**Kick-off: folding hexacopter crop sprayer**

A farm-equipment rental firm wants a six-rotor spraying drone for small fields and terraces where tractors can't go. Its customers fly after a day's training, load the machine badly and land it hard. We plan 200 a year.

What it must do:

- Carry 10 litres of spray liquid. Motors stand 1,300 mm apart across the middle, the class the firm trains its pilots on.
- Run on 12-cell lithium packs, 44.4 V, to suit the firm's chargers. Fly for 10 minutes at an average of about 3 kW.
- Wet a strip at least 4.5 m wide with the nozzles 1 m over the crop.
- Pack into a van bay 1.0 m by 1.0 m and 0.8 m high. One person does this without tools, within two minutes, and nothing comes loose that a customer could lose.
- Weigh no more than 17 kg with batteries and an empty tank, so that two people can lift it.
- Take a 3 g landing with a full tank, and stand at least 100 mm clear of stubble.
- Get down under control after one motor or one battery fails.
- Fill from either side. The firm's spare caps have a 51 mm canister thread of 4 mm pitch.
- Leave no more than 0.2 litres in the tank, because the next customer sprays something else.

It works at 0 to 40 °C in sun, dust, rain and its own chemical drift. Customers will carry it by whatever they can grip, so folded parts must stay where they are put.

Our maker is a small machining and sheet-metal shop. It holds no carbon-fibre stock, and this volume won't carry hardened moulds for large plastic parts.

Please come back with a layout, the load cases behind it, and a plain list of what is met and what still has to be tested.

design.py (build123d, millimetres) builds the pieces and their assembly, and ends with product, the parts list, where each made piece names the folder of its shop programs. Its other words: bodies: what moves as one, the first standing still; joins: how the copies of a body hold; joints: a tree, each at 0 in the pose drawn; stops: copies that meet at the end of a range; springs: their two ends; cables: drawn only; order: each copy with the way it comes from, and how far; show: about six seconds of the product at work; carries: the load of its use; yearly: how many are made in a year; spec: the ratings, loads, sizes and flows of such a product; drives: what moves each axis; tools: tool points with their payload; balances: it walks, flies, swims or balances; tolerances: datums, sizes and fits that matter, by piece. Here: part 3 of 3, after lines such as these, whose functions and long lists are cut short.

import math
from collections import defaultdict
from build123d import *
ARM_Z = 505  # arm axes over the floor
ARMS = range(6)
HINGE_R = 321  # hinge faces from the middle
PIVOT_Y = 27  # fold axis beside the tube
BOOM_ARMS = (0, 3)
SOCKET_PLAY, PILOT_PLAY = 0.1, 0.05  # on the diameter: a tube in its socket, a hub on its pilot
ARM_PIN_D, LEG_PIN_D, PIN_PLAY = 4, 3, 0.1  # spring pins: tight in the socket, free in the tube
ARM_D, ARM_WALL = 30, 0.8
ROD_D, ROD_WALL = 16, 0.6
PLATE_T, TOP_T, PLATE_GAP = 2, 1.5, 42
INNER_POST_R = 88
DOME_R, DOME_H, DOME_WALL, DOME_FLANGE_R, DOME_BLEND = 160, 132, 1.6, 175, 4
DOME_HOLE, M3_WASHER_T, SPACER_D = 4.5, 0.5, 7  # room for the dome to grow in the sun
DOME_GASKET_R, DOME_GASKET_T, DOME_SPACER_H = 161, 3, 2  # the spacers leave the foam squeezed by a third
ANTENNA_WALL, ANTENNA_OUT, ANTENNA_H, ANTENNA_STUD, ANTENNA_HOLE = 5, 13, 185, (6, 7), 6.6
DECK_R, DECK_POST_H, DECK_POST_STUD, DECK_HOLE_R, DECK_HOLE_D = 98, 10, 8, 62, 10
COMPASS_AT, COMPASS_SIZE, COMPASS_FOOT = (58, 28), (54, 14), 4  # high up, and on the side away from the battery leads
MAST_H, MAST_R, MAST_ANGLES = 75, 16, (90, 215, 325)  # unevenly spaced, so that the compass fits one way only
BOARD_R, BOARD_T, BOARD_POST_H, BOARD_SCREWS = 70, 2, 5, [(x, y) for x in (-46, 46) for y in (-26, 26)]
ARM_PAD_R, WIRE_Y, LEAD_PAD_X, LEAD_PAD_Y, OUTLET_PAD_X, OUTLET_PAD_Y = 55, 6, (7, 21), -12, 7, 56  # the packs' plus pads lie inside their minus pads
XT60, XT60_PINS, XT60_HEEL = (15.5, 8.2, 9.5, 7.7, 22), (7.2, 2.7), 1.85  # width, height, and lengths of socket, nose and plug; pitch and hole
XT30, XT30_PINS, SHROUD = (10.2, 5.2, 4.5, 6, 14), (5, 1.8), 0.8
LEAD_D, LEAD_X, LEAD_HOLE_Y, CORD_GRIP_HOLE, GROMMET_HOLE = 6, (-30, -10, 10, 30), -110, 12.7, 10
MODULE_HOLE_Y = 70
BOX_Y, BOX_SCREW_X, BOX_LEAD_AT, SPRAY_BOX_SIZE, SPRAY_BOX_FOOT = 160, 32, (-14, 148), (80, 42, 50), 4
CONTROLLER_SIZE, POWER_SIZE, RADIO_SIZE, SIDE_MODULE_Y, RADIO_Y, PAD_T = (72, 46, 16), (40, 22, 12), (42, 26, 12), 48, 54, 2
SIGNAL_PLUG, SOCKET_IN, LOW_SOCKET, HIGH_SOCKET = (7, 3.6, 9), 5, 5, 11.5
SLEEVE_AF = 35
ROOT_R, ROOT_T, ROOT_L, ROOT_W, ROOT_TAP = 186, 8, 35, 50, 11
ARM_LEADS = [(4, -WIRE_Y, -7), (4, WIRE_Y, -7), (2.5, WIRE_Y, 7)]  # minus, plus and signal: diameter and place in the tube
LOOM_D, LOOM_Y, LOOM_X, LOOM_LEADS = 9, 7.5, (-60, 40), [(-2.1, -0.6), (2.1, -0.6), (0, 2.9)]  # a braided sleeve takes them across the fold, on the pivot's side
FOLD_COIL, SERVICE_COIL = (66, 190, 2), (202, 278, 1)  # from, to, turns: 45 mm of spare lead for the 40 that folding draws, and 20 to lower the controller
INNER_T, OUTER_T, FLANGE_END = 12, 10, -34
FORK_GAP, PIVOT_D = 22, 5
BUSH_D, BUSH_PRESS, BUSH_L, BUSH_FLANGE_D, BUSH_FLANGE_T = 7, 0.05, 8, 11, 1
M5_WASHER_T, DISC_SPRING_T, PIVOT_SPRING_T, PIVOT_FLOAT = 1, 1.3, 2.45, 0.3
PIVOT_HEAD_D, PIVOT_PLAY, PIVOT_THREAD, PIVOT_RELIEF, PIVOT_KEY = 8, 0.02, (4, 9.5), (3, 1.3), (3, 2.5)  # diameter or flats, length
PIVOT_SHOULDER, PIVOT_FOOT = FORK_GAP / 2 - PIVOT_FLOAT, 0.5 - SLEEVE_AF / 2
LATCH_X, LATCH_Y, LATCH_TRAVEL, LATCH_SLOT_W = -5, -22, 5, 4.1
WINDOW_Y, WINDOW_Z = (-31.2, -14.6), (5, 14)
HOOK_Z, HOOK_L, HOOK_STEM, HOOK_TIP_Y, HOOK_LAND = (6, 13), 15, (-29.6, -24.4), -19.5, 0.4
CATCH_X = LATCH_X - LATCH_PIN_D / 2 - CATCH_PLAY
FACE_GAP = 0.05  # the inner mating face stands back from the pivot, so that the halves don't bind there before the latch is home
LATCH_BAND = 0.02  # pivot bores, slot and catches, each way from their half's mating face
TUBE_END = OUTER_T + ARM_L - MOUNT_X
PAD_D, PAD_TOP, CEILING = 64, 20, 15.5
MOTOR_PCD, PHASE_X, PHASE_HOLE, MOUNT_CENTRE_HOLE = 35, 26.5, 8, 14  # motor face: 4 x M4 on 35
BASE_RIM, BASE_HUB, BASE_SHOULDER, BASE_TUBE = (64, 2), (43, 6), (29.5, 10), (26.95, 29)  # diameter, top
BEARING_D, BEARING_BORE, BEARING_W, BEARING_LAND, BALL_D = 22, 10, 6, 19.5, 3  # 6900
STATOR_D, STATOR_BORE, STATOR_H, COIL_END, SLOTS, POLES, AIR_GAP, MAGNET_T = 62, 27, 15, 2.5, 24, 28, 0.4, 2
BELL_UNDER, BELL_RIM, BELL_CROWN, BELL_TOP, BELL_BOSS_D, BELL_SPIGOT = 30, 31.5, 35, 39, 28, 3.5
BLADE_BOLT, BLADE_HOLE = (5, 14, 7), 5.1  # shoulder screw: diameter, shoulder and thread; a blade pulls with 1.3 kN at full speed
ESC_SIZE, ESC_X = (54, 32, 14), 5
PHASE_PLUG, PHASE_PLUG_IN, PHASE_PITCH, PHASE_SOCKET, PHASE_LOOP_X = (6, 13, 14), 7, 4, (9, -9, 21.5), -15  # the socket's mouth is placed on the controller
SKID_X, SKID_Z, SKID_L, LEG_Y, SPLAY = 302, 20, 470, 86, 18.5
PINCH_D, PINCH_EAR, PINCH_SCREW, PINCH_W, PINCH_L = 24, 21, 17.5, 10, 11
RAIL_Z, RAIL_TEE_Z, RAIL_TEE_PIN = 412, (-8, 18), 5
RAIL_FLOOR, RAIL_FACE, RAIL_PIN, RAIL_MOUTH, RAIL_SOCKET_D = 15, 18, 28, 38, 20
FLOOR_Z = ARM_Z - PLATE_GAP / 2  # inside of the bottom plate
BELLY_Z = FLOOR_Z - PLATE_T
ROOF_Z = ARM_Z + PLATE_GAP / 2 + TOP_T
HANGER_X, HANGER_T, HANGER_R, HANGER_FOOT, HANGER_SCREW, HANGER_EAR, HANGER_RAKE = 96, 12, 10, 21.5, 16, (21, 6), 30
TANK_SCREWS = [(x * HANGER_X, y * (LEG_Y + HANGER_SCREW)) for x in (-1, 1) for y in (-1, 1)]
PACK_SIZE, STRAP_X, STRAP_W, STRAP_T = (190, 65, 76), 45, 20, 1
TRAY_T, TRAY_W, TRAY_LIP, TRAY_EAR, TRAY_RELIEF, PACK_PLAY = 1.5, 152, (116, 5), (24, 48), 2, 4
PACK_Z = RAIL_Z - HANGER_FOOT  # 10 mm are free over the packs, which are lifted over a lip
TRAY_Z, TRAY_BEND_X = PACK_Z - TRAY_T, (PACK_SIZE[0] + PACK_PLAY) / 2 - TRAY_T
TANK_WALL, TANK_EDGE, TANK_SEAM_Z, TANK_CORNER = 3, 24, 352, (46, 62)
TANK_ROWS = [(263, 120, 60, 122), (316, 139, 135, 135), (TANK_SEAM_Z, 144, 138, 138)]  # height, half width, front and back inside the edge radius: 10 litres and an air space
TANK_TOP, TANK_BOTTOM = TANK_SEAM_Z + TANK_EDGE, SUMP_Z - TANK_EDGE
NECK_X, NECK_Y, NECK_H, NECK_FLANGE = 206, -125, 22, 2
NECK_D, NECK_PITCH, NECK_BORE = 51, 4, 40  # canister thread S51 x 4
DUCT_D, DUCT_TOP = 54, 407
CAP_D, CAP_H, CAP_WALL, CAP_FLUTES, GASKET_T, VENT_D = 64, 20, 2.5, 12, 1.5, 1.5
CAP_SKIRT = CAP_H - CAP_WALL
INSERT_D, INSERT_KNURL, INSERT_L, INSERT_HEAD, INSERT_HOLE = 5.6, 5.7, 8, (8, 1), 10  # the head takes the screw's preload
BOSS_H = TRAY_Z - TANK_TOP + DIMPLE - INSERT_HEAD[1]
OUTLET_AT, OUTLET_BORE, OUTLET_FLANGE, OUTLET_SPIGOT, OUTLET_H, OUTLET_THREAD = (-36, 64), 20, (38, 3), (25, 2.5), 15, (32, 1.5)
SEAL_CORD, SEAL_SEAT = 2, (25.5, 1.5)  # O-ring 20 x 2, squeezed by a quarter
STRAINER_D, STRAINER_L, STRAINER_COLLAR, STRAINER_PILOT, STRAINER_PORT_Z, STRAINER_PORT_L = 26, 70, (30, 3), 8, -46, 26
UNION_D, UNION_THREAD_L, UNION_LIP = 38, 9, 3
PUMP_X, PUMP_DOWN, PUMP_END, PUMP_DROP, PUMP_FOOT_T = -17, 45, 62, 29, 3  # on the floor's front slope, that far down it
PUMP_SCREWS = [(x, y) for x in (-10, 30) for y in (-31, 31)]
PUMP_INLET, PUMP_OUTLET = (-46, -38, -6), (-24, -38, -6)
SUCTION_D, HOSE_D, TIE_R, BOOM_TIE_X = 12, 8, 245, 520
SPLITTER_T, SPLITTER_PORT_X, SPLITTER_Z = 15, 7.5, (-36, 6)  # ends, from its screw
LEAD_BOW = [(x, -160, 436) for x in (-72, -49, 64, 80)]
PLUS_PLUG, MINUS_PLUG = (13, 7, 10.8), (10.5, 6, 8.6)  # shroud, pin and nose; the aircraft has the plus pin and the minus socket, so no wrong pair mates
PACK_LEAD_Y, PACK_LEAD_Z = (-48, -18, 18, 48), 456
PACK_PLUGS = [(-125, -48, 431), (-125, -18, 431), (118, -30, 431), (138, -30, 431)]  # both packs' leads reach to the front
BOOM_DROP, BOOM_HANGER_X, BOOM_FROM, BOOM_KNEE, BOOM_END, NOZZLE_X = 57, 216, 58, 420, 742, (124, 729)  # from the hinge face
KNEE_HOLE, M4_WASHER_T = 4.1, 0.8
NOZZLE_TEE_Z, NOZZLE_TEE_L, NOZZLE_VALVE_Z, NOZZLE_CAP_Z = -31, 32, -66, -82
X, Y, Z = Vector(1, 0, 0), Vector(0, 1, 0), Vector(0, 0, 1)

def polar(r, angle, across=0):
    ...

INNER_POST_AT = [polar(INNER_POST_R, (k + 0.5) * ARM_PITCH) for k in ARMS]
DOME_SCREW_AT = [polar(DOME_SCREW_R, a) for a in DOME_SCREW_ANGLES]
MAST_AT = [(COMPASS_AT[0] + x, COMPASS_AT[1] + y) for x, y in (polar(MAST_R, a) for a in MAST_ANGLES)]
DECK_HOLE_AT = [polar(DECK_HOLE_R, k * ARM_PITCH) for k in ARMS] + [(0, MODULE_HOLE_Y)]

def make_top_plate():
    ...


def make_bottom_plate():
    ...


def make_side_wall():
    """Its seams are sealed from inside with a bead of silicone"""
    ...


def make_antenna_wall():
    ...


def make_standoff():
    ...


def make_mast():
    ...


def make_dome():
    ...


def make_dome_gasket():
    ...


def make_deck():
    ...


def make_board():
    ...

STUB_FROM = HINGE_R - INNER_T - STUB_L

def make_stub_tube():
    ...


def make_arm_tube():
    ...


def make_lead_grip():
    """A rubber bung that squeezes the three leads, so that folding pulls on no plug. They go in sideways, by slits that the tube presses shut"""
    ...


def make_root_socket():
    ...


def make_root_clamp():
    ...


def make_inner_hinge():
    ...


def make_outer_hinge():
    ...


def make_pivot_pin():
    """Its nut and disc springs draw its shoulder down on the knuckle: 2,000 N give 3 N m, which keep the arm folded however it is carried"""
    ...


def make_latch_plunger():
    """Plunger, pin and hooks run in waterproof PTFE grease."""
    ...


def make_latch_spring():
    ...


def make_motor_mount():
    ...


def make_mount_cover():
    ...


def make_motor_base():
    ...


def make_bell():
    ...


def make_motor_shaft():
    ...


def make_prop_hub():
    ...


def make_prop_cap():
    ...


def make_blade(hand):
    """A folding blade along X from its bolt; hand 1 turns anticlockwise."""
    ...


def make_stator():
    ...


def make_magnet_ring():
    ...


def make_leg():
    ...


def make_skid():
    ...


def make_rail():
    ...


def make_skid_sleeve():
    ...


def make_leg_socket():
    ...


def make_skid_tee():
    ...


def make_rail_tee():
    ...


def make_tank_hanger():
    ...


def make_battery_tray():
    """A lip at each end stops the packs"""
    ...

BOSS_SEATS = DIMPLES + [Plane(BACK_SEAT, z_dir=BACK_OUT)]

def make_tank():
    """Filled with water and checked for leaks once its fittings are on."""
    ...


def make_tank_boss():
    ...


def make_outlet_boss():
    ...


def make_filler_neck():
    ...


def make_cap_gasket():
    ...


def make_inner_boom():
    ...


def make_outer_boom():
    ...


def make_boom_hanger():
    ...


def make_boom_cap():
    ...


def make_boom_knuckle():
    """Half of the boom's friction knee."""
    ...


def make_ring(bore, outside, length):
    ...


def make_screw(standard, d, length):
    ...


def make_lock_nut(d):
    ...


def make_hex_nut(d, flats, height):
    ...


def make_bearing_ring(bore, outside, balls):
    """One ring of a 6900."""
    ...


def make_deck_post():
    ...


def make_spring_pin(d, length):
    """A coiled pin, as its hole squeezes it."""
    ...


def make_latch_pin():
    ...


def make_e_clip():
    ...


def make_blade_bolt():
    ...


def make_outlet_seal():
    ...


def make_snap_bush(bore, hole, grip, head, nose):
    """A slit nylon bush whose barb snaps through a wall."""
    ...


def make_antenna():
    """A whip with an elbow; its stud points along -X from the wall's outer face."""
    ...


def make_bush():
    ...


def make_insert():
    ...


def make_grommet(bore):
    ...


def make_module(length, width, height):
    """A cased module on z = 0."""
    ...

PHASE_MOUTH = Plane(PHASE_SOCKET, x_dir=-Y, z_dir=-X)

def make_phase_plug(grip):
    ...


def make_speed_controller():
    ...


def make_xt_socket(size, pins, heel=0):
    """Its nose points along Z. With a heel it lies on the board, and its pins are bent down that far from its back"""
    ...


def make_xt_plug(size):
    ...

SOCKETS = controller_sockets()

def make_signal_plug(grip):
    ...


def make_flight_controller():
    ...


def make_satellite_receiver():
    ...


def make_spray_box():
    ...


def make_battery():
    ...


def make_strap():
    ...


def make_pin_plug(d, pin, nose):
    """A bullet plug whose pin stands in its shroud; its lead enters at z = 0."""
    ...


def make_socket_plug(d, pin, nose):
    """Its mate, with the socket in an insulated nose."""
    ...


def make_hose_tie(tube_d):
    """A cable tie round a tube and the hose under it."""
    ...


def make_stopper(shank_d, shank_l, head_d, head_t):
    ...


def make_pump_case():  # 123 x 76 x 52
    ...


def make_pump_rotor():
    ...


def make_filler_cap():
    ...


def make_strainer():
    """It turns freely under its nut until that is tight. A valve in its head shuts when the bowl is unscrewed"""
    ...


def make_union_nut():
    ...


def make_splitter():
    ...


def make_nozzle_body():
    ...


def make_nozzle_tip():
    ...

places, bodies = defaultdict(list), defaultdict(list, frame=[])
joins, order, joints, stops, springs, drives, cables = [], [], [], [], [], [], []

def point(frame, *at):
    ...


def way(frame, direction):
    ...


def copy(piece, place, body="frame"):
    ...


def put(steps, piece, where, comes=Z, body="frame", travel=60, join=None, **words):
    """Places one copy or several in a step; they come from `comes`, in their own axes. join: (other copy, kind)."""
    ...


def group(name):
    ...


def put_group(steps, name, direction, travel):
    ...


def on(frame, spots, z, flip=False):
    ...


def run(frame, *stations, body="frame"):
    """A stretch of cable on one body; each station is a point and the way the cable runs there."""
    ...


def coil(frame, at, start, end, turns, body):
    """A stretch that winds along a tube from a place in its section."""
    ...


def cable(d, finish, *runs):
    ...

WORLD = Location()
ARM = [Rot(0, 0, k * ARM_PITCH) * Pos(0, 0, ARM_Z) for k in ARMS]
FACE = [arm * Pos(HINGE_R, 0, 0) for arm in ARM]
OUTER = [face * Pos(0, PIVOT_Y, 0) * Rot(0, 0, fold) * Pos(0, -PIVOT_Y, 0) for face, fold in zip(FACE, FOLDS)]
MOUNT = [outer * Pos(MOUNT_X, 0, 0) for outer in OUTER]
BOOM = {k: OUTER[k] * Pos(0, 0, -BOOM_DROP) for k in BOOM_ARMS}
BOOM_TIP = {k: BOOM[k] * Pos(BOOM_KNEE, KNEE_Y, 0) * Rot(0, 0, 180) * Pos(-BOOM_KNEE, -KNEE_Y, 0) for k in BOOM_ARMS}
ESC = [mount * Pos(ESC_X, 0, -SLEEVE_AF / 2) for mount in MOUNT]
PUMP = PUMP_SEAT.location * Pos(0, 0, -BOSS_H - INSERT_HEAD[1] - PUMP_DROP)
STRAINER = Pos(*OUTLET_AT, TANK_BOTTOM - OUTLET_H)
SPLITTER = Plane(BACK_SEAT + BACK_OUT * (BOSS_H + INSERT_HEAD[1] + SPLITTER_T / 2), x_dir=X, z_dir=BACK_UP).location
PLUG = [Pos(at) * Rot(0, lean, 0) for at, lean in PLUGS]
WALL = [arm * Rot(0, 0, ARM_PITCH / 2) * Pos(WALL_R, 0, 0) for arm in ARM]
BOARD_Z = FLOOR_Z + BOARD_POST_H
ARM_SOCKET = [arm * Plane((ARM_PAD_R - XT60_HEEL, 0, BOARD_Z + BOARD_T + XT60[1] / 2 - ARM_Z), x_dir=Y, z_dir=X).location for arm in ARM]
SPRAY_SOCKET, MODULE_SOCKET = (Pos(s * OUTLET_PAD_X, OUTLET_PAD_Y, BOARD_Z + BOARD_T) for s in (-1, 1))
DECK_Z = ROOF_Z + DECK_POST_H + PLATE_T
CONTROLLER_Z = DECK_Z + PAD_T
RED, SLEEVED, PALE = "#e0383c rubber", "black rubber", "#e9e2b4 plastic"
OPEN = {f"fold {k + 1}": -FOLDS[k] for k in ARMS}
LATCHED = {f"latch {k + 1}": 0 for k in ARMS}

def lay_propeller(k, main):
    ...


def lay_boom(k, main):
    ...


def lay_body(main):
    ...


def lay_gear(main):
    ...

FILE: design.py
def lay_tank(main):
    steps = group("tank")
    tank = put(steps, "Tank", WORLD)
    for seat in BOSS_SEATS:  # spun on through the bushes of a jig, which hold the hole patterns of tray and pump within 0.1 each way
        boss = put(steps, "Tank boss", seat.location, travel=20, join=(tank, "weld"))
        put(steps, "Boss insert", seat.location * Pos(0, 0, BOSS_H), travel=20, join=(boss, "press"))
    put(steps, "Outlet boss", Pos(*OUTLET_AT, TANK_BOTTOM) * Rot(180, 0, 0), join=(tank, "weld"))
    necks = [Pos(s * NECK_X, NECK_Y, DUCT_TOP) for s in (-1, 1)]
    put(steps, "Filler neck", necks, travel=20, join=(tank, "weld"))
    put(steps, "Outlet seal", STRAINER * Pos(0, 0, SEAL_SEAT[1] / 2), -Z, travel=20)
    put(steps, "Strainer", STRAINER, -Z)
    steps[-1]["put"].append(copy("Union nut", STRAINER))
    case = put(steps, "Pump case", PUMP, -Z)
    steps[-1]["put"].append(rotor := copy("Pump rotor", PUMP, "pump"))
    put(steps, "Pump screw", on(PUMP, PUMP_SCREWS, PUMP_DROP - PUMP_FOOT_T, True))
    joints.append({"name": "pump", "type": "hinge", "on": "frame", "moves": "pump", "at": point(PUMP, 0, 0, 0), "axis": way(PUMP, X)})
    drives.append({"joint": "pump", "by": [case, rotor], "rated": 0.16, "peak": 0.3, "speed": 3500 * 6, "brake": False})
    put(main, "Battery tray", Pos(0, 0, TRAY_Z), -Z)
    put_group(main, "tank", -Z, 420)
    put(main, "Tank screw", on(WORLD, TANK_SCREWS, PACK_Z + HANGER_EAR[1]), travel=30)
    put(main, "Blanking grommet", on(WORLD, TANK_SCREWS, FLOOR_Z, True), travel=20, join=("Bottom plate-1", "snap"))
    put(main, "Hose splitter", SPLITTER, Y)
    put(main, "Splitter screw", SPLITTER * Pos(0, SPLITTER_T / 2, 0) * Rot(-90, 0, 0))
    put(main, "Cap gasket", [neck * Pos(0, 0, NECK_H) for neck in necks], travel=20)
    put(main, "Filler cap", [neck * Pos(0, 0, NECK_H + 0.85 * GASKET_T) for neck in necks], travel=22)


def lay_electrics(main):
    put(main, "Deck post", on(WORLD, INNER_POST_AT, ROOF_Z))
    steps = group("deck")
    deck = put(steps, "Deck", Pos(0, 0, DECK_Z - PLATE_T))
    put(steps, "Mast", on(WORLD, MAST_AT, DECK_Z))
    put(steps, "M3 button screw", on(WORLD, MAST_AT, DECK_Z - PLATE_T, True))
    pad = put(steps, "Damping pad", Pos(0, 0, DECK_Z), join=(deck, "glue"))
    controller = put(steps, "Flight controller", Pos(0, 0, CONTROLLER_Z), join=(pad, "glue"))
    for mouth in SOCKETS.values():
        put(steps, "Signal plug", Pos(0, 0, CONTROLLER_Z) * mouth.location, travel=10, join=(controller, "press"))  # each has a latch
    for module, y in (("Power module", SIDE_MODULE_Y), ("Radio receiver", -RADIO_Y)):
        put(steps, module, Pos(0, y, DECK_Z), join=(deck, "glue"))  # by foam tape
    put_group(main, "deck", Z, 60)
    put(main, "Deck screw", on(WORLD, INNER_POST_AT, DECK_Z))
    put(main, "Satellite receiver", Pos(*COMPASS_AT, DECK_Z + MAST_H))
    put(main, "Receiver screw", on(WORLD, MAST_AT, DECK_Z + MAST_H + COMPASS_FOOT))
    put(main, "Dome gasket", Pos(0, 0, ROOF_Z), travel=140, join=("Top plate-1", "glue"))  # self-adhesive
    put(main, "Dome spacer", on(WORLD, DOME_SCREW_AT, ROOF_Z), travel=15)
    flange = ROOF_Z + DOME_SPACER_H + DOME_WALL
    put(main, "Dome", Pos(0, 0, ROOF_Z + DOME_SPACER_H), travel=140)
    put(main, "M3 nylon washer", on(WORLD, DOME_SCREW_AT, flange), travel=15)
    put(main, "Dome screw", on(WORLD, DOME_SCREW_AT, flange + M3_WASHER_T), travel=15)
    packs = [put(main, "Battery", Pos(0, s * PACK_SIZE[1] / 2, PACK_Z), path=[[0, 0, TRAY_LIP[1] + 0.5], [s * (PACK_SIZE[0] + 10), 0, 0]]) for s in (-1, 1)]
    for strap in put(main, "Battery strap", on(WORLD, [(-STRAP_X, 0), (STRAP_X, 0)], TRAY_Z), in_place="tied"):
        joins.extend([strap, pack, "tie"] for pack in packs)  # drawn tight and shut by hook and loop
    for frame, at, colour in zip(PLUG, PACK_PLUGS, ("Red", "Black") * 2):
        put(main, f"{colour} plug", frame, -Y)
        put(main, f"{colour} pack plug", Pos(at), X * at[0], travel=20)


def from_socket(name):
    return run(Pos(0, 0, CONTROLLER_Z) * SOCKETS[name].location, ((0, 0, SIGNAL_PLUG[2] - SOCKET_IN), Z))


def from_plug(socket_at, size, pitch, side):
    """Where a lead leaves an XT plug; side -1 is minus."""
    return run(socket_at, ((side * pitch / 2, 0, size[2] + size[4]), Z))


def lay_arm_cables(k):
    arm, esc_front = f"arm {k + 1}", ESC_X - ESC_SIZE[0] / 2

    def across_fold(y, z):
        return run(FACE[k], ((LOOM_X[0], y, z), X), ((0, y, z), X)) + run(OUTER[k], ((0, y, z), X), ((LOOM_X[1], y, z), X), body=arm)

    def through_arm(n):  # beside the cross pins, across the fold in the sleeve, and coiled on both sides of the outer grip
        at, (y, z) = ARM_LEADS[n][1:], LOOM_LEADS[n]
        return [*run(ARM[k], ((STUB_FROM, *at), X), ((ROOT_R + ROOT_L, *at), X)), *across_fold(LOOM_Y + y, z),
                *coil(OUTER[k], at, *FOLD_COIL, arm), *coil(OUTER[k], at, *SERVICE_COIL, arm)]

    for n, (d, y, z) in enumerate(ARM_LEADS[:2]):
        cable(d, SLEEVED, from_plug(ARM_SOCKET[k], XT60, XT60_PINS[0], 2 * n - 1), through_arm(n), run(MOUNT[k], ((TUBE_END - 10, y, z), X), ((esc_front, y, z), X), body=arm))
    d, y, z = ARM_LEADS[2]
    cable(d, SLEEVED, from_socket(f"arm {k + 1}"), run(WORLD, ((*DECK_HOLE_AT[k], DECK_Z - PLATE_T), -Z)), run(ARM[k], ((DECK_HOLE_R + 24, y, z), X)),
          through_arm(2), run(MOUNT[k], ((TUBE_END, 10.5, -3), (4, 0.5, -1.5)), ((esc_front, 11.5, -6), X), body=arm))
    cable(LOOM_D, "black fabric", across_fold(LOOM_Y, 0))
    turn = -PHASE_SOCKET[1]
    for n in (-1, 0, 1):  # each phase lead lies in a loop over the controller
        (x, y), z = polar(1.8, 60 + 120 * n), 1.7 + 3.3 * n
        cable(3, SLEEVED, run(ESC[k] * PHASE_MOUTH.location, ((0, n * PHASE_PITCH, PHASE_PLUG[2] - PHASE_PLUG_IN), Z), body=arm),
              run(MOUNT[k], ((PHASE_LOOP_X + turn, -turn, z), -X), ((PHASE_LOOP_X, 0, z), Y), ((PHASE_LOOP_X + turn, turn, z), X), ((PHASE_X - 15, turn - 3, z), (3, -1, 0)),
                  ((PHASE_X + x, y, CEILING - 1), Z), ((PHASE_X + x, y, PAD_TOP + BASE_SHOULDER[1] - COIL_END), Z), body=arm))

def lay_body_cables():
    pads, (plus, minus) = BOARD_Z + BOARD_T, LEAD_PAD_X
    arches = [(-plus, 28), (-minus, 20), (plus, 23), (minus, 23)]  # pad and height: the left pair crosses, so that the fields of the two pairs cancel at the compass
    for (pad_x, arch), x, bow, plug, y, pack_plug, colour in zip(arches, LEAD_X, LEAD_BOW, PLUG, PACK_LEAD_Y, PACK_PLUGS, (RED, SLEEVED) * 2):
        cable(LEAD_D, colour, run(WORLD, ((pad_x, LEAD_PAD_Y, pads), Z), ((pad_x, LEAD_PAD_Y - 26, pads + arch), -Y), ((x, LEAD_HOLE_Y + 24, pads + arch), -Y), ((x, LEAD_HOLE_Y, FLOOR_Z + 5), -Z),
                                  ((x, LEAD_HOLE_Y, BELLY_Z - 3), -Z), (bow, (bow[0] - x, -40, -60))), run(plug, ((0, 0, 0), -Z)))
        side = math.copysign(1, pack_plug[0])
        turn = [((pack_plug[0], y - (pack_plug[0] - PACK_SIZE[0] / 2), PACK_LEAD_Z), -Y)] if y > 0 else []
        cable(LEAD_D, colour, run(WORLD, ((side * PACK_SIZE[0] / 2, y, PACK_LEAD_Z), side * X), *turn, (pack_plug, -Z)))
    (box_x, box_y), box_top = BOX_LEAD_AT, BELLY_Z - SPRAY_BOX_FOOT

    def into_box(dx, dy):
        return [((box_x + dx, box_y + dy - 18, ARM_Z + dy), Y), ((box_x + dx, box_y + dy, FLOOR_Z + 3), -Z), ((box_x + dx, box_y + dy, box_top), -Z)]

    for s, colour in ((-1, SLEEVED), (1, RED)):
        cable(3, colour, from_plug(SPRAY_SOCKET, XT30, XT30_PINS[0], s), run(WORLD, ((-OUTLET_PAD_X - 1 + 2 * s, OUTLET_PAD_Y + 11, ARM_Z + 15), Y), ((box_x + 1.6 * s, INNER_POST_R, ARM_Z + 12), (-1, 6, -2)), *into_box(1.6 * s, -0.6)))
        cable(2, colour, from_plug(MODULE_SOCKET, XT30, XT30_PINS[0], s), run(WORLD, ((s * 2, MODULE_HOLE_Y, DECK_Z - PLATE_T), Z), ((s * 2, SIDE_MODULE_Y + POWER_SIZE[1] / 2, DECK_Z + 8), -Y)))
    flank = TANK_ROWS[2][1] + TANK_EDGE + 5
    for n, d in zip((-1, 0, 1), (3, 2.5, 3)):  # to the pump: minus, signal and plus
        y = 3.5 * n - 15
        cable(d, SLEEVED, run(WORLD, ((-SPRAY_BOX_SIZE[0] / 2, box_y + 3.5 * n, box_top - SPRAY_BOX_SIZE[2] + 18), -X), ((-HANGER_X - 20 - 3 * n, 126 + 2 * n, TANK_TOP + 16), (-2, -2, -1.5)),
                              ((-HANGER_X - 44 - 3.5 * n, LEG_Y - 6, TANK_TOP + 5), (-1, -2.5, 0)), ((10 - flank - 3 * n, y + 30, TANK_TOP - 2 * n), (-1, -4, -1.5)),
                              ((-flank, y, TANK_SEAM_Z - 10), -Z), ((10 - flank, y, TANK_ROWS[0][0] + 8), (1, 0, -2))), run(PUMP, ((PUMP_END, -3.5 * n, 14), -X)))
    x, y = DECK_HOLE_AT[1]
    cable(2.5, SLEEVED, from_socket("spray"), run(WORLD, ((x - 2.8, y, DECK_Z - PLATE_T), -Z), ((x - 12, y + 26, ARM_Z + 10), (-2, 6, 0)), *into_box(0, 1.9)))
    cable(3, SLEEVED, from_socket("power"), run(WORLD, ((0, SIDE_MODULE_Y - POWER_SIZE[1] / 2, CONTROLLER_Z + LOW_SOCKET), Y)))
    cable(3, SLEEVED, from_socket("radio"), run(WORLD, ((0, RADIO_SIZE[1] / 2 - RADIO_Y, CONTROLLER_Z + LOW_SOCKET), -Y)))
    cable(2.5, SLEEVED, run(WORLD, ((-8, -RADIO_Y, DECK_Z + RADIO_SIZE[2]), Z), ((-8, 0, CONTROLLER_Z + CONTROLLER_SIZE[2] + 6), Y), ((-8, SIDE_MODULE_Y, DECK_Z + POWER_SIZE[2]), -Z)))  # the pilot's stop, over the flight controller
    x, y = DECK_HOLE_AT[ANTENNA_WALL]
    cable(1.8, SLEEVED, run(WALL[ANTENNA_WALL], ((PLATE_T / 2 - ANTENNA_STUD[1], 0, 0), -X), ((-80, -16, 14), -X)),
          run(WORLD, ((x + 2.8, y, DECK_Z - PLATE_T), Z), ((RADIO_SIZE[0] / 2, y - 6, DECK_Z + 8), -X)))
    cable(3, SLEEVED, from_socket("satellite"), run(WORLD, ((COMPASS_AT[0] - 22, COMPASS_AT[1], DECK_Z + MAST_H), Z)))


def lay_hoses():
    cable(SUCTION_D, "black plastic", run(STRAINER, ((STRAINER_PORT_L, 0, STRAINER_PORT_Z), X)), run(PUMP, (Vector(PUMP_INLET) - Y * 3 * SUCTION_D, Y), (PUMP_INLET, Y)))
    cable(HOSE_D, "black plastic", run(PUMP, (PUMP_OUTLET, -Y)), run(WORLD, ((-2, 48, 126), (-2, 5, -2.5)), ((-18, 92, 124), (0, 3, 1)), ((0, 150, 205), (1, 3, 7))), run(SPLITTER, ((0, 0, SPLITTER_Z[0]), Z)))
    for k, s in zip(BOOM_ARMS, (1, -1)):  # round the outside of the rear legs, and above the batteries' way
        arm, tip, under = f"arm {k + 1}", f"boom {k + 1}", -(ARM_D + HOSE_D) / 2
        cable(HOSE_D, PALE, run(SPLITTER, ((s * SPLITTER_PORT_X, 0, SPLITTER_Z[1]), Z)),
              run(WORLD, ((s * 20, 172, TANK_TOP + 8), (s, -3, 4)), ((s * 60, 124, RAIL_Z + 6), (s * 4, -1, 1.5)), ((s * 150, 122, RAIL_Z + 40), (s * 4, -1, 1.5)),
                  ((s * 198, 84, ARM_Z + under - 6), (s, -2, 0.5)), ((s * 214, 40, ARM_Z + under), (s * 0.25, -1, 0))),
              run(ARM[k], ((TIE_R, 0, under), X), ((TIE_R + 24, 0, under - 4), (6, 0, -1)), ((HINGE_R - 22, 0, under - 8), (3, 0, -1))),
              run(BOOM[k], ((NOZZLE_X[0] - NOZZLE_TEE_L, 0, NOZZLE_TEE_Z), X), body=arm))
        cable(HOSE_D, PALE, run(BOOM[k], ((NOZZLE_X[0] + NOZZLE_TEE_L, 0, NOZZLE_TEE_Z), X), ((BOOM_KNEE - 30, 18, NOZZLE_TEE_Z + 6), X), body=arm),
              run(BOOM_TIP[k], ((BOOM_KNEE + 30, 18, NOZZLE_TEE_Z + 6), X), ((BOOM_TIE_X, 0, -(ROD_D + HOSE_D) / 2), X), ((NOZZLE_X[1] - NOZZLE_TEE_L, 0, NOZZLE_TEE_Z), X), body=tip))


main = []
lay_body(main)
lay_gear(main)
lay_tank(main)
for k in BOOM_ARMS:
    lay_boom(k, main)
lay_electrics(main)
for k in ARMS:
    lay_propeller(k, main)
    lay_arm_cables(k)
lay_body_cables()
lay_hoses()
order.extend(main)


def copies(piece, shape):
    return [place * shape for place in places[piece]]


if __name__ == "__main__":
    assembly = Compound(children=[
        *copies("Bottom plate", make_bottom_plate()),  # Bottom plate
        *copies("Top plate", make_top_plate()),  # Top plate
        *copies("Side wall", make_side_wall()),  # Side wall
        *copies("Antenna wall", make_antenna_wall()),  # Antenna wall
        *copies("Standoff", make_standoff()),  # Standoff
        *copies("Mast", make_mast()),  # Mast
        *copies("Dome", make_dome()),  # Dome
        *copies("Dome gasket", make_dome_gasket()),  # Dome gasket
        *copies("Deck", make_deck()),  # Deck
        *copies("Distribution board", make_board()),  # Distribution board
        *copies("Root socket", make_root_socket()),  # Root socket
        *copies("Root clamp", make_root_clamp()),  # Root clamp
        *copies("Stub tube", make_stub_tube()),  # Stub tube
        *copies("Inner hinge", make_inner_hinge()),  # Inner hinge
        *copies("Outer hinge", make_outer_hinge()),  # Outer hinge
        *copies("Pivot pin", make_pivot_pin()),  # Pivot pin
        *copies("Latch plunger", make_latch_plunger()),  # Latch plunger
        *copies("Latch spring", make_latch_spring()),  # Latch spring
        *copies("Arm tube", make_arm_tube()),  # Arm tube
        *copies("Lead grip", make_lead_grip()),  # Lead grip
        *copies("Motor mount", make_motor_mount()),  # Motor mount
        *copies("Mount cover", make_mount_cover()),  # Mount cover
        *copies("Motor base", make_motor_base()),  # Motor base
        *copies("Bell", make_bell()),  # Bell
        *copies("Motor shaft", make_motor_shaft()),  # Motor shaft
        *copies("Propeller hub", make_prop_hub()),  # Propeller hub
        *copies("Propeller cap", make_prop_cap()),  # Propeller cap
        *copies("Leg socket", make_leg_socket()),  # Leg socket
        *copies("Leg", make_leg()),  # Leg
        *copies("Rail tee", make_rail_tee()),  # Rail tee
        *copies("Rail", make_rail()),  # Rail
        *copies("Skid tee", make_skid_tee()),  # Skid tee
        *copies("Skid", make_skid()),  # Skid
        *copies("Skid sleeve", make_skid_sleeve()),  # Skid sleeve
        *copies("Tank hanger", make_tank_hanger()),  # Tank hanger
        *copies("Battery tray", make_battery_tray()),  # Battery tray
        *copies("Tank", make_tank()),  # Tank
        *copies("Tank boss", make_tank_boss()),  # Tank boss
        *copies("Outlet boss", make_outlet_boss()),  # Outlet boss
        *copies("Filler neck", make_filler_neck()),  # Filler neck
        *copies("Cap gasket", make_cap_gasket()),  # Cap gasket
        *copies("Boom hanger", make_boom_hanger()),  # Boom hanger
        *copies("Boom cap", make_boom_cap()),  # Boom cap
        *copies("Inner boom", make_inner_boom()),  # Inner boom
        *copies("Outer boom", make_outer_boom()),  # Outer boom
        *copies("Boom knuckle", make_boom_knuckle()),  # Boom knuckle
        *copies("Stator", make_stator()),  # Stator
        *copies("Magnet ring", make_magnet_ring()),  # Magnet ring
        *copies("Bearing outer ring", make_bearing_ring(14.4, BEARING_D, balls=True)),  # Bearing outer ring
        *copies("Bearing inner ring", make_bearing_ring(BEARING_BORE, 13.8, balls=False)),  # Bearing inner ring
        *copies("Anticlockwise blade", make_blade(1)),  # Anticlockwise blade
        *copies("Clockwise blade", make_blade(-1)),  # Clockwise blade
        *copies("Speed controller", make_speed_controller()),  # Speed controller
        *copies("Phase plug", make_phase_plug(BUSH_PRESS)),  # Phase plug
        *copies("Arm socket", make_xt_socket(XT60, XT60_PINS, XT60_HEEL)),  # Arm socket
        *copies("Arm plug", make_xt_plug(XT60)),  # Arm plug
        *copies("Outlet socket", make_xt_socket(XT30, XT30_PINS)),  # Outlet socket
        *copies("Outlet plug", make_xt_plug(XT30)),  # Outlet plug
        *copies("Flight controller", make_flight_controller()),  # Flight controller
        *copies("Signal plug", make_signal_plug(BUSH_PRESS)),  # Signal plug
        *copies("Damping pad", make_module(60, 38, PAD_T)),  # Damping pad
        *copies("Power module", make_module(*POWER_SIZE)),  # Power module
        *copies("Radio receiver", make_module(*RADIO_SIZE)),  # Radio receiver
        *copies("Satellite receiver", make_satellite_receiver()),  # Satellite receiver
        *copies("Antenna", make_antenna()),  # Antenna
        *copies("Spray controller", make_spray_box()),  # Spray controller
        *copies("Battery", make_battery()),  # Battery
        *copies("Battery strap", make_strap()),  # Battery strap
        *copies("Red plug", make_pin_plug(*PLUS_PLUG)),  # Red plug
        *copies("Black plug", make_socket_plug(*MINUS_PLUG)),  # Black plug
        *copies("Red pack plug", make_socket_plug(*PLUS_PLUG)),  # Red pack plug
        *copies("Black pack plug", make_pin_plug(*MINUS_PLUG)),  # Black pack plug
        *copies("Grommet", make_grommet(6.5)),  # Grommet
        *copies("Blanking grommet", make_grommet(0)),  # Blanking grommet
        *copies("Cord grip", make_snap_bush(LEAD_D, CORD_GRIP_HOLE, PLATE_T, 3, 5)),  # Cord grip
        *copies("Hose tie", make_hose_tie(ARM_D)),  # Hose tie
        *copies("Boom tie", make_hose_tie(ROD_D)),  # Boom tie
        *copies("Port plug", make_stopper(HOSE_D, 14, 11, 4)),  # Port plug
        *copies("Tube plug", make_stopper(ROD_D - 2 * ROD_WALL + BUSH_PRESS, 8, ROD_D, 2.5)),  # Tube plug
        *copies("Phase bush", make_snap_bush(PHASE_HOLE - 1.2, PHASE_HOLE, PAD_TOP - CEILING, 1, 3)),  # Phase bush
        *copies("Pump case", make_pump_case()),  # Pump case
        *copies("Pump rotor", make_pump_rotor()),  # Pump rotor
        *copies("Filler cap", make_filler_cap()),  # Filler cap
        *copies("Strainer", make_strainer()),  # Strainer
        *copies("Union nut", make_union_nut()),  # Union nut
        *copies("Outlet seal", make_outlet_seal()),  # Outlet seal
        *copies("Hose splitter", make_splitter()),  # Hose splitter
        *copies("Nozzle body", make_nozzle_body()),  # Nozzle body
        *copies("Nozzle tip", make_nozzle_tip()),  # Nozzle tip
        *copies("Pivot bush", make_bush()),  # Pivot bush
        *copies("Latch pin", make_latch_pin()),  # Latch pin
        *copies("Latch clip", make_e_clip()),  # Latch clip
        *copies("Sleeve pin", make_spring_pin(ARM_PIN_D, SLEEVE_AF)),  # Sleeve pin
        *copies("Leg pin", make_spring_pin(LEG_PIN_D, PINCH_D)),  # Leg pin
        *copies("Rail pin", make_spring_pin(LEG_PIN_D, RAIL_SOCKET_D)),  # Rail pin
        *copies("Disc springs", make_ring(4.2, 10, DISC_SPRING_T)),  # Disc springs
        *copies("Pivot springs", make_ring(4.2, 10, PIVOT_SPRING_T)),  # Pivot springs
        *copies("M5 washer", make_ring(5.3, 10, M5_WASHER_T)),  # M5 washer
        *copies("Blade washer", make_ring(5.3, 10, M5_WASHER_T)),  # Blade washer
        *copies("Knee washer", make_ring(4.3, 9, M4_WASHER_T)),  # Knee washer
        *copies("M3 nylon washer", make_ring(3.2, 7, M3_WASHER_T)),  # M3 nylon washer
        *copies("Wave spring", make_ring(BEARING_BORE + 0.2, 13.5, BELL_UNDER - BASE_TUBE[1])),  # Wave spring
        *copies("Shaft washer", make_ring(4.3, 12, 1)),  # Shaft washer
        *copies("Board post", make_ring(3.2, SPACER_D, BOARD_POST_H)),  # Board post
        *copies("Dome spacer", make_ring(3.2, SPACER_D, DOME_SPACER_H)),  # Dome spacer
        *copies("Deck post", make_deck_post()),  # Deck post
        *copies("Boss insert", make_insert()),  # Boss insert
        *copies("M3 button screw", make_screw("ISO7380", 3, 8)),  # M3 button screw
        *copies("Dome screw", make_screw("ISO7380", 3, 12)),  # Dome screw
        *copies("Receiver screw", make_screw("ISO7380", 3, 10)),  # Receiver screw
        *copies("M4 button screw", make_screw("ISO7380", 4, 8)),  # M4 button screw
        *copies("Motor screw", make_screw("ISO7380", 4, 10)),  # Motor screw
        *copies("Shaft screw", make_screw("ISO7380", 4, 8)),  # Shaft screw
        *copies("Pump screw", make_screw("ISO7380", 4, 10)),  # Pump screw
        *copies("Cover screw", make_screw("ISO7380", 2.5, 8)),  # Cover screw
        *copies("Board screw", make_screw("ISO7380", 3, 16)),  # Board screw
        *copies("Blade bolt", make_blade_bolt()),  # Blade bolt
        *copies("Knee bolt", make_screw("ISO7380", 4, 30)),  # Knee bolt
        *copies("Pinch screw", make_screw("ISO4762", 3, 14)),  # Pinch screw
        *copies("Ring screw", make_screw("ISO4762", 3, 10)),  # Ring screw
        *copies("Propeller screw", make_screw("ISO4762", 3, 20)),  # Propeller screw
        *copies("Deck screw", make_screw("ISO4762", 3, 8)),  # Deck screw
        *copies("Skid bolt", make_screw("ISO4762", 3, 30)),  # Skid bolt
        *copies("Clamp bolt", make_screw("ISO4762", 3, 55)),  # Clamp bolt
        *copies("Tank screw", make_screw("ISO4762", 4, 16)),  # Tank screw
        *copies("Splitter screw", make_screw("ISO4762", 4, 25)),  # Splitter screw
        *copies("Antenna nut", make_hex_nut(ANTENNA_STUD[0], 10, 3.2)),  # Antenna nut
        *copies("M3 lock nut", make_lock_nut(3)),  # M3 lock nut
        *copies("M4 lock nut", make_lock_nut(4)),  # M4 lock nut
    ])

BLACK, CARBON, TUBE_GREY = "#1d1d21 anodised", "#26262b plastic", "#3c3e48 anodised"
LAMINATE, ALLOY, STRONG_ALLOY = "phenolic laminate", "aluminium 6061-T6", "aluminium 7075-T6"


def made(material, finish, *names, **words):
    return {name: {"folder": name.lower().replace(" ", "_"), "material": material, "finish": finish, **words} for name in names}


def unit(what, material, finish, grams, **words):
    return {"bought": what, "material": material, "finish": finish, "grams": grams, **words}


def thread(male, d, pitch, start, end):
    return {"male": male, "d": d, "pitch": pitch, "from": list(start), "to": list(end)}


def hinge_tolerances(face, thickness, pivots, latch):
    """Datums: the mating face, the tube seat and the upper flank. pivots: the z of each pivot bore; latch: a point on the upper of the two faces that bear the latch pin."""
    x, y, z = latch
    return {"datums": [[face, LATCH_Y, 0], [1.5 * thickness, 0, (ARM_D + SOCKET_PLAY) / 2], [thickness / 2, 0, SLEEVE_AF / 2]],
            "features": [*[{"at": [0, PIVOT_Y, at], "size": "H7", "position": 2 * LATCH_BAND} for at in pivots], *[{"at": [x, y, s * z], "place": LATCH_BAND} for s in (-1, 1)]]}


MOTOR_NAME = "frameless brushless outrunner motor 6215, 24 slots, 28 poles, 170 rpm/V, 48 V 40 A"
PUMP_NAME = "diaphragm pump with brushless motor 48 V 60 W, built-in driver with PWM speed input, 5 L/min, bypass valve at 0.35 MPa, IP67"
STRAINER_NAME = "suction strainer 50 mesh with self-closing valve, union nut M32 x 1.5 to 12 mm push-in"
NOZZLE_NAME = "boom nozzle 110-015 with 16 mm clip, 8 mm push-in ports and anti-drip valve"

product = {
    "name": "Ring-folding hexacopter crop sprayer, 10 litres",
    "yearly": 200,
    "pieces": {
        **made(STRONG_ALLOY, "#26262b anodised", "Bottom plate", "Top plate"),
        **made(LAMINATE, CARBON, "Side wall", "Antenna wall", "Deck"),
        **made(STRONG_ALLOY, TUBE_GREY, "Stub tube", "Arm tube"),
        **made(STRONG_ALLOY, BLACK, "Leg", "Skid", "Rail", "Inner boom", "Outer boom", "Inner hinge", "Outer hinge", "Propeller hub", "Propeller cap"),
        **made(ALLOY, BLACK, "Root socket", "Root clamp", "Motor mount", "Motor base", "Leg socket", "Rail tee", "Skid tee", "Tank hanger", "Boom hanger", "Boom cap", "Boom knuckle"),
        **made(ALLOY, "aluminium", "Bell"),
        **made(ALLOY, "#b3201c anodised", "Standoff", "Mast"),
        **made("aluminium 5052-H32", BLACK, "Mount cover", "Battery tray"),
        **made("stainless steel 303", "stainless steel", "Latch plunger", "Motor shaft"),
        **made("stainless steel 420", "stainless steel", "Pivot pin", threads=[thread(True, PIVOT_THREAD[0], 0.7, (0, 0, PIVOT_FOOT - PIVOT_RELIEF[1]), (0, 0, PIVOT_FOOT - PIVOT_THREAD[1]))]),
        **made("stainless steel 304", "stainless steel", "Latch spring"),
        **made("PC", "#08080c gloss plastic", "Dome"),
        **made("foam", "#c42a4a rubber", "Skid sleeve"),
        **made("foam", "black rubber", "Dome gasket"),  # closed-cell
        **made("rubber FKM", "black rubber", "Cap gasket"),
        **made("rubber EPDM", "black rubber", "Lead grip"),
        **made("FR4", "green plastic", "Distribution board"),
        **made("HDPE", "#e4e5e2 plastic", "Tank", "Tank boss", "Outlet boss", "Filler neck"),
        "Filler cap": unit(f"vented canister cap S{NECK_D}, thread {NECK_D} x {NECK_PITCH}", "PP", "#dfe4ee plastic", 18, threads=[thread(False, NECK_D, NECK_PITCH, (0, 0, 0), (0, 0, -CAP_SKIRT))]),
        "Stator": unit(MOTOR_NAME, "copper", "copper", 140),
        "Magnet ring": unit(MOTOR_NAME, "steel", BLACK, 58),
        "Bearing outer ring": {"bought": "BEARING 6900"},
        "Bearing inner ring": {"bought": "BEARING 6900"},
        "Anticlockwise blade": unit("folding propeller blade 22.5 x 8, carbon nylon, anticlockwise", "PA6-GF30", "#33353c plastic", 28),
        "Clockwise blade": unit("folding propeller blade 22.5 x 8, carbon nylon, clockwise", "PA6-GF30", "#33353c plastic", 28),
        "Speed controller": unit("potted brushless speed controller 12S 60 A, with a current limit set to 40 A, a motor socket and a stop on signal loss", "aluminium", BLACK, 52),
        "Phase plug": unit("keyed three-pole motor plug, 3.5 mm contacts, 60 A", "PA6", "#e8c020 plastic", 3),
        "Arm socket": unit("board socket XT60PW-F, 60 A", "PA6", "#e8c020 plastic", 4),
        "Arm plug": unit("cable plug XT60H-M, 60 A", "PA6", "#e8c020 plastic", 4),
        "Outlet socket": unit("board socket XT30UPB-F, 15 A", "PA6", "#e8c020 plastic", 1),
        "Outlet plug": unit("cable plug XT30U-M, 15 A", "PA6", "#e8c020 plastic", 1),
        "Flight controller": unit("flight controller 5 V 3 W with gyroscopes, accelerometers and barometer", "aluminium", BLACK, 70),
        "Signal plug": unit("keyed signal plug, 1.25 mm pitch", "PA6", "white plastic", 0.3),
        "Damping pad": unit("double-sided foam pad 60 x 38 x 2", "foam", "black rubber", 1),
        "Power module": unit("power module 12S to 5 V 3 A with voltage sensing and a latching PWM cut-off input", "ABS", "black plastic", 25),
        "Radio receiver": unit("radio receiver 2.4 GHz 5 V with telemetry, failsafe and a separate PWM output", "ABS", "black plastic", 14),
        "Satellite receiver": unit("satellite receiver with compass, 5 V, three-hole foot", "ABS", "white plastic", 32),
        "Antenna": unit("whip antenna 2.4 GHz 5 dBi with elbow, M6 stud and lead", "ABS", "black plastic", 18, threads=[thread(True, ANTENNA_STUD[0], 1, (0, 0, 0), (-ANTENNA_STUD[1], 0, 0))]),
        "Spray controller": unit("spray controller 48 V 5 A with switched pump supply, PWM output and status lamp, IP65", "ABS", "black plastic", 70, threads=[thread(False, 3, 0.5, (x, 0, 0), (x, 0, -9)) for x in (-BOX_SCREW_X, BOX_SCREW_X)]),
        "Battery": unit("lithium polymer pack 12S 44.4 V 8 Ah 25C with protection board and thermistor", "PVC", "#202024 plastic", 1900),
        "Battery strap": unit("hook-and-loop strap 20 x 600 with buckle and rubber-faced grip", "fabric", "black fabric", 13, flexible=True),
        "Red plug": unit("bullet plug AS150, anti-spark, 150 A", "PA6", "#e0383c plastic", 11),
        "Black plug": unit("bullet socket XT150, 150 A", "PA6", "black plastic", 7),
        "Red pack plug": unit("bullet socket AS150, anti-spark, 150 A", "PA6", "#e0383c plastic", 9),
        "Black pack plug": unit("bullet plug XT150, 150 A", "PA6", "black plastic", 8),
        "Hose tie": unit("cable tie 3.6 x 150", "PA6", "black plastic", 0.6, flexible=True),
        "Boom tie": unit("cable tie 3.6 x 100", "PA6", "white plastic", 0.4, flexible=True),
        "Tube plug": unit("ribbed end plug for 16 mm tube", "LDPE", "black plastic", 1.5),
        "Phase bush": unit("nylon snap bush 6.8 x 8 x 4.5", "PA6", "black plastic", 0.15),
        "Cord grip": unit("snap-in strain relief for a 6 mm cord, hole 12.7", "PA6", "black plastic", 1),
        "Port plug": unit("push-in blanking plug 8 mm", "acetal (POM)", "black plastic", 1),
        "Grommet": unit("rubber grommet 6.5 x 10 x 2", "rubber", "black rubber", 0.4),
        "Blanking grommet": unit("rubber blanking grommet 10 x 2", "rubber", "black rubber", 0.5),
        "Pump case": unit(PUMP_NAME, "PA6", "black plastic", 370),
        "Pump rotor": unit(PUMP_NAME, "stainless steel 420", "stainless steel", 20),
        "Strainer": unit(STRAINER_NAME, "PP", "#e8501c plastic", 24),
        "Union nut": unit(STRAINER_NAME, "PP", "#e8501c plastic", 6, threads=[thread(False, *OUTLET_THREAD, (0, 0, UNION_THREAD_L), (0, 0, -STRAINER_COLLAR[1]))]),
        "Outlet seal": {"bought": "ORING 20x2", "material": "rubber FKM"},
        "Hose splitter": unit("push-in Y fitting 8 mm", "acetal (POM)", "black plastic", 9),
        "Nozzle body": unit(NOZZLE_NAME, "acetal (POM)", "black plastic", 28),
        "Nozzle tip": unit(NOZZLE_NAME, "acetal (POM)", "#17a04a plastic", 4),
        "Pivot bush": unit("flanged fibre-filled polymer plain bearing 5 x 7 x 8, 80 MPa", "PA6-GF30", "black plastic", 0.3),
        "Latch pin": unit("headed pin 4 x 35.5 with clip groove, hardened to 50 HRC and ground", "stainless steel 420", "stainless steel", 4),
        "Latch clip": {"bought": "DIN6799 3.2", "finish": "stainless steel"},
        "Sleeve pin": unit("coiled spring pin ISO 8750 4 x 35", "stainless spring steel 301", "stainless steel", 2.5),
        "Leg pin": unit("coiled spring pin ISO 8750 3 x 24", "stainless spring steel 301", "stainless steel", 1),
        "Rail pin": unit("coiled spring pin ISO 8750 3 x 20", "stainless spring steel 301", "stainless steel", 0.8),
        "Disc springs": unit("two nested disc springs 10 x 4.2 x 0.6, 1.45 free, 800 N at 1.3", "stainless spring steel 301", "stainless steel", 0.6),
        "Pivot springs": unit("four nested disc springs 10 x 4.2 x 0.6, 2.65 free, 2,000 N at 2.45", "stainless spring steel 301", "stainless steel", 1.2),
        "M5 washer": {"bought": "ISO7089 M5", "finish": "stainless steel"},
        "Blade washer": {"bought": "NYLON M5"},
        "Knee washer": {"bought": "NYLON M4"},
        "M3 nylon washer": {"bought": "NYLON M3"},
        "Wave spring": unit("wave spring washer 10.2 x 13.5, 1.6 free, 40 N at 1.0", "stainless spring steel 301", "steel", 0.2),
        "Shaft washer": unit("washer ISO 7093 M4", "stainless steel", "steel", 0.8),
        "Board post": unit("nylon spacer 3.2 x 7 x 5", "PA6", "white plastic", 0.2),
        "Dome spacer": unit("nylon spacer 3.2 x 7 x 2", "PA6", "black plastic", 0.1),
        "Deck post": unit("hexagon spacer M3 x 10, male and female", "aluminium", "aluminium", 0.7,
                          threads=[thread(True, 3, 0.5, (0, 0, 0), (0, 0, -DECK_POST_STUD)), thread(False, 3, 0.5, (0, 0, DECK_POST_H), (0, 0, DECK_POST_H - DECK_POST_STUD))]),
        "Boss insert": unit("knurled heat-set insert M4 x 9 with flange", "brass", "brass", 1.1, threads=[thread(False, 4, 0.7, (0, 0, INSERT_HEAD[1]), (0, 0, -INSERT_L))]),
        # Every screw in tapped metal is set with thread locker; those at the dome, the satellite receiver and the spray controller have a dry nylon patch in its place
        "M3 button screw": {"bought": "ISO7380 M3x8", "finish": "stainless steel"},
        "Dome screw": {"bought": "ISO7380 M3x12", "finish": "stainless steel"},
        "Receiver screw": {"bought": "ISO7380 M3x10", "finish": "stainless steel"},
        "M4 button screw": {"bought": "ISO7380 M4x8", "finish": "stainless steel"},
        "Motor screw": {"bought": "ISO7380 M4x10", "finish": "stainless steel"},
        "Shaft screw": {"bought": "ISO7380 M4x8", "finish": "stainless steel"},
        "Pump screw": {"bought": "ISO7380 M4x10", "finish": "stainless steel"},
        "Cover screw": {"bought": "ISO7380 M2.5x8", "finish": "stainless steel"},
        "Board screw": {"bought": "ISO7380 M3x16", "finish": "stainless steel"},
        "Blade bolt": unit("socket shoulder screw 5 x 14, M4, hardened", "stainless steel 420", "stainless steel", 4.5, threads=[thread(True, 4, 0.7, (0, 0, -BLADE_BOLT[1]), (0, 0, -sum(BLADE_BOLT[1:])))]),
        "Knee bolt": {"bought": "ISO7380 M4x30", "finish": "stainless steel"},
        "Pinch screw": {"bought": "ISO4762 M3x14", "finish": "stainless steel"},
        "Ring screw": {"bought": "ISO4762 M3x10", "finish": "stainless steel"},
        "Propeller screw": {"bought": "ISO4762 M3x20", "finish": "stainless steel"},
        "Deck screw": {"bought": "ISO4762 M3x8", "finish": "stainless steel"},
        "Skid bolt": {"bought": "ISO4762 M3x30", "finish": "stainless steel"},
        "Clamp bolt": {"bought": "ISO4762 M3x55", "finish": "stainless steel"},
        "Tank screw": {"bought": "ISO4762 M4x16", "finish": "stainless steel"},
        "Splitter screw": {"bought": "ISO4762 M4x25", "finish": "stainless steel"},
        "Antenna nut": {"bought": "ISO4035 M6"},
        "M3 lock nut": {"bought": "ISO10511 M3"},
        "M4 lock nut": {"bought": "ISO10511 M4"},
    },
    "bodies": bodies,
    "joins": joins,
    "joints": joints,
    "stops": stops,
    "springs": springs,
    "drives": drives,
    "tolerances": {
        "Inner hinge": hinge_tolerances(-FACE_GAP, -INNER_T, [s * (FORK_GAP + SLEEVE_AF) / 4 for s in (-1, 1)], (LATCH_X + LATCH_SLOT_W / 2, LATCH_Y + LATCH_TRAVEL / 2, (WINDOW_Z[1] + SLEEVE_AF / 2) / 2)),
        "Outer hinge": hinge_tolerances(0, OUTER_T, [0], (CATCH_X, HOOK_TIP_Y - 1, sum(HOOK_Z) / 2)),
    },
    # Rails. 44.4 V: two packs in parallel on the distribution board, each cut off at a short by its own protection board; 70 A in hover.
    #   The controllers' limits hold the sum to 242 A: 121 A in each 200 A pack, its 150 A plugs and its 8 AWG (6 mm) leads. Either pack alone can land it.
    #   The four plugs hang apart for transport; pulling them is the only isolator, and the radio disarms the motors and stops the pump.
    # 5 V, 3 A: the power module, fed by two 2 mm leads from a fused XT30 outlet of the board; a 3 mm four-core cable brings it to the flight controller.
    #   The pilot's stop: a 2.5 mm signal pair from the radio receiver's separate output makes the power module cut this 5 V until the packs are unplugged.
    # Rotors: a controller in each motor mount, limited to 40 A; two 12 AWG (4 mm) leads from an XT60 outlet with a 50 A fuse and a 2.5 mm signal pair from the
    #   flight controller run through stub, hinge and tube; three 3 mm phase leads go from a plug up to the stator. Sensorless, braked electrically.
    # Pump: 44.4 V, 2 A, with its own driver; two 3 mm leads and a 2.5 mm PWM pair, which sets the spray rate, come from the spray controller.
    #   That has two 3 mm leads from a fused XT30 outlet and a 2.5 mm signal pair from the flight controller.
    # Radio and satellite receivers: 5 V and data from the flight controller, one 3 mm cable each; a 1.8 mm coaxial lead goes to the antenna.
    # Liquid: tank, sump, strainer, 12 mm hose, pump, 8 mm hose, Y fitting, then an 8 mm hose along each side arm to its two nozzles.
    "cables": cables,
    "order": order,
    "balances": True,
    "tools": [{"on": "Tank-1", "at": [0, 0, TANK_ROWS[1][0]], "payload_kg": 10}],
    "carries": [{"on": ["Tank-1"], "newtons": 100}],
    "show": [
        {"move": {f"latch {k + 1}": LATCH_TRAVEL for k in ARMS}, "seconds": 0.3},
        {"move": OPEN, "seconds": 1.8},
        {"move": LATCHED, "seconds": 0.3},
        {"move": {**{f"blade {k + 1}{letter}": 90 for k in ARMS for letter in "ab"}, **{f"boom {k + 1}": 180 for k in BOOM_ARMS}}, "seconds": 1.4},
        {"move": {**{f"rotor {k + 1}": 1440 for k in ARMS}, "pump": 1440}, "seconds": 3, "steady": True},
    ],
    "spec": {
        "grams": 13000,
        "volts": 44.4,
        "watts": 3000,
        "run_hours": 0.17,
        "loads": [{"in": "Tank-1", "bar": 0.05}],  # both caps are vented: 170 mm of liquid at 3 g
        "flows": [{"of": "water", "bar": 0, "in": [NECK_X, NECK_Y, DUCT_TOP + NECK_H - 2], "out": point(STRAINER, STRAINER_PORT_L - 2, 0, STRAINER_PORT_Z), "bore": 10}],
    },
}
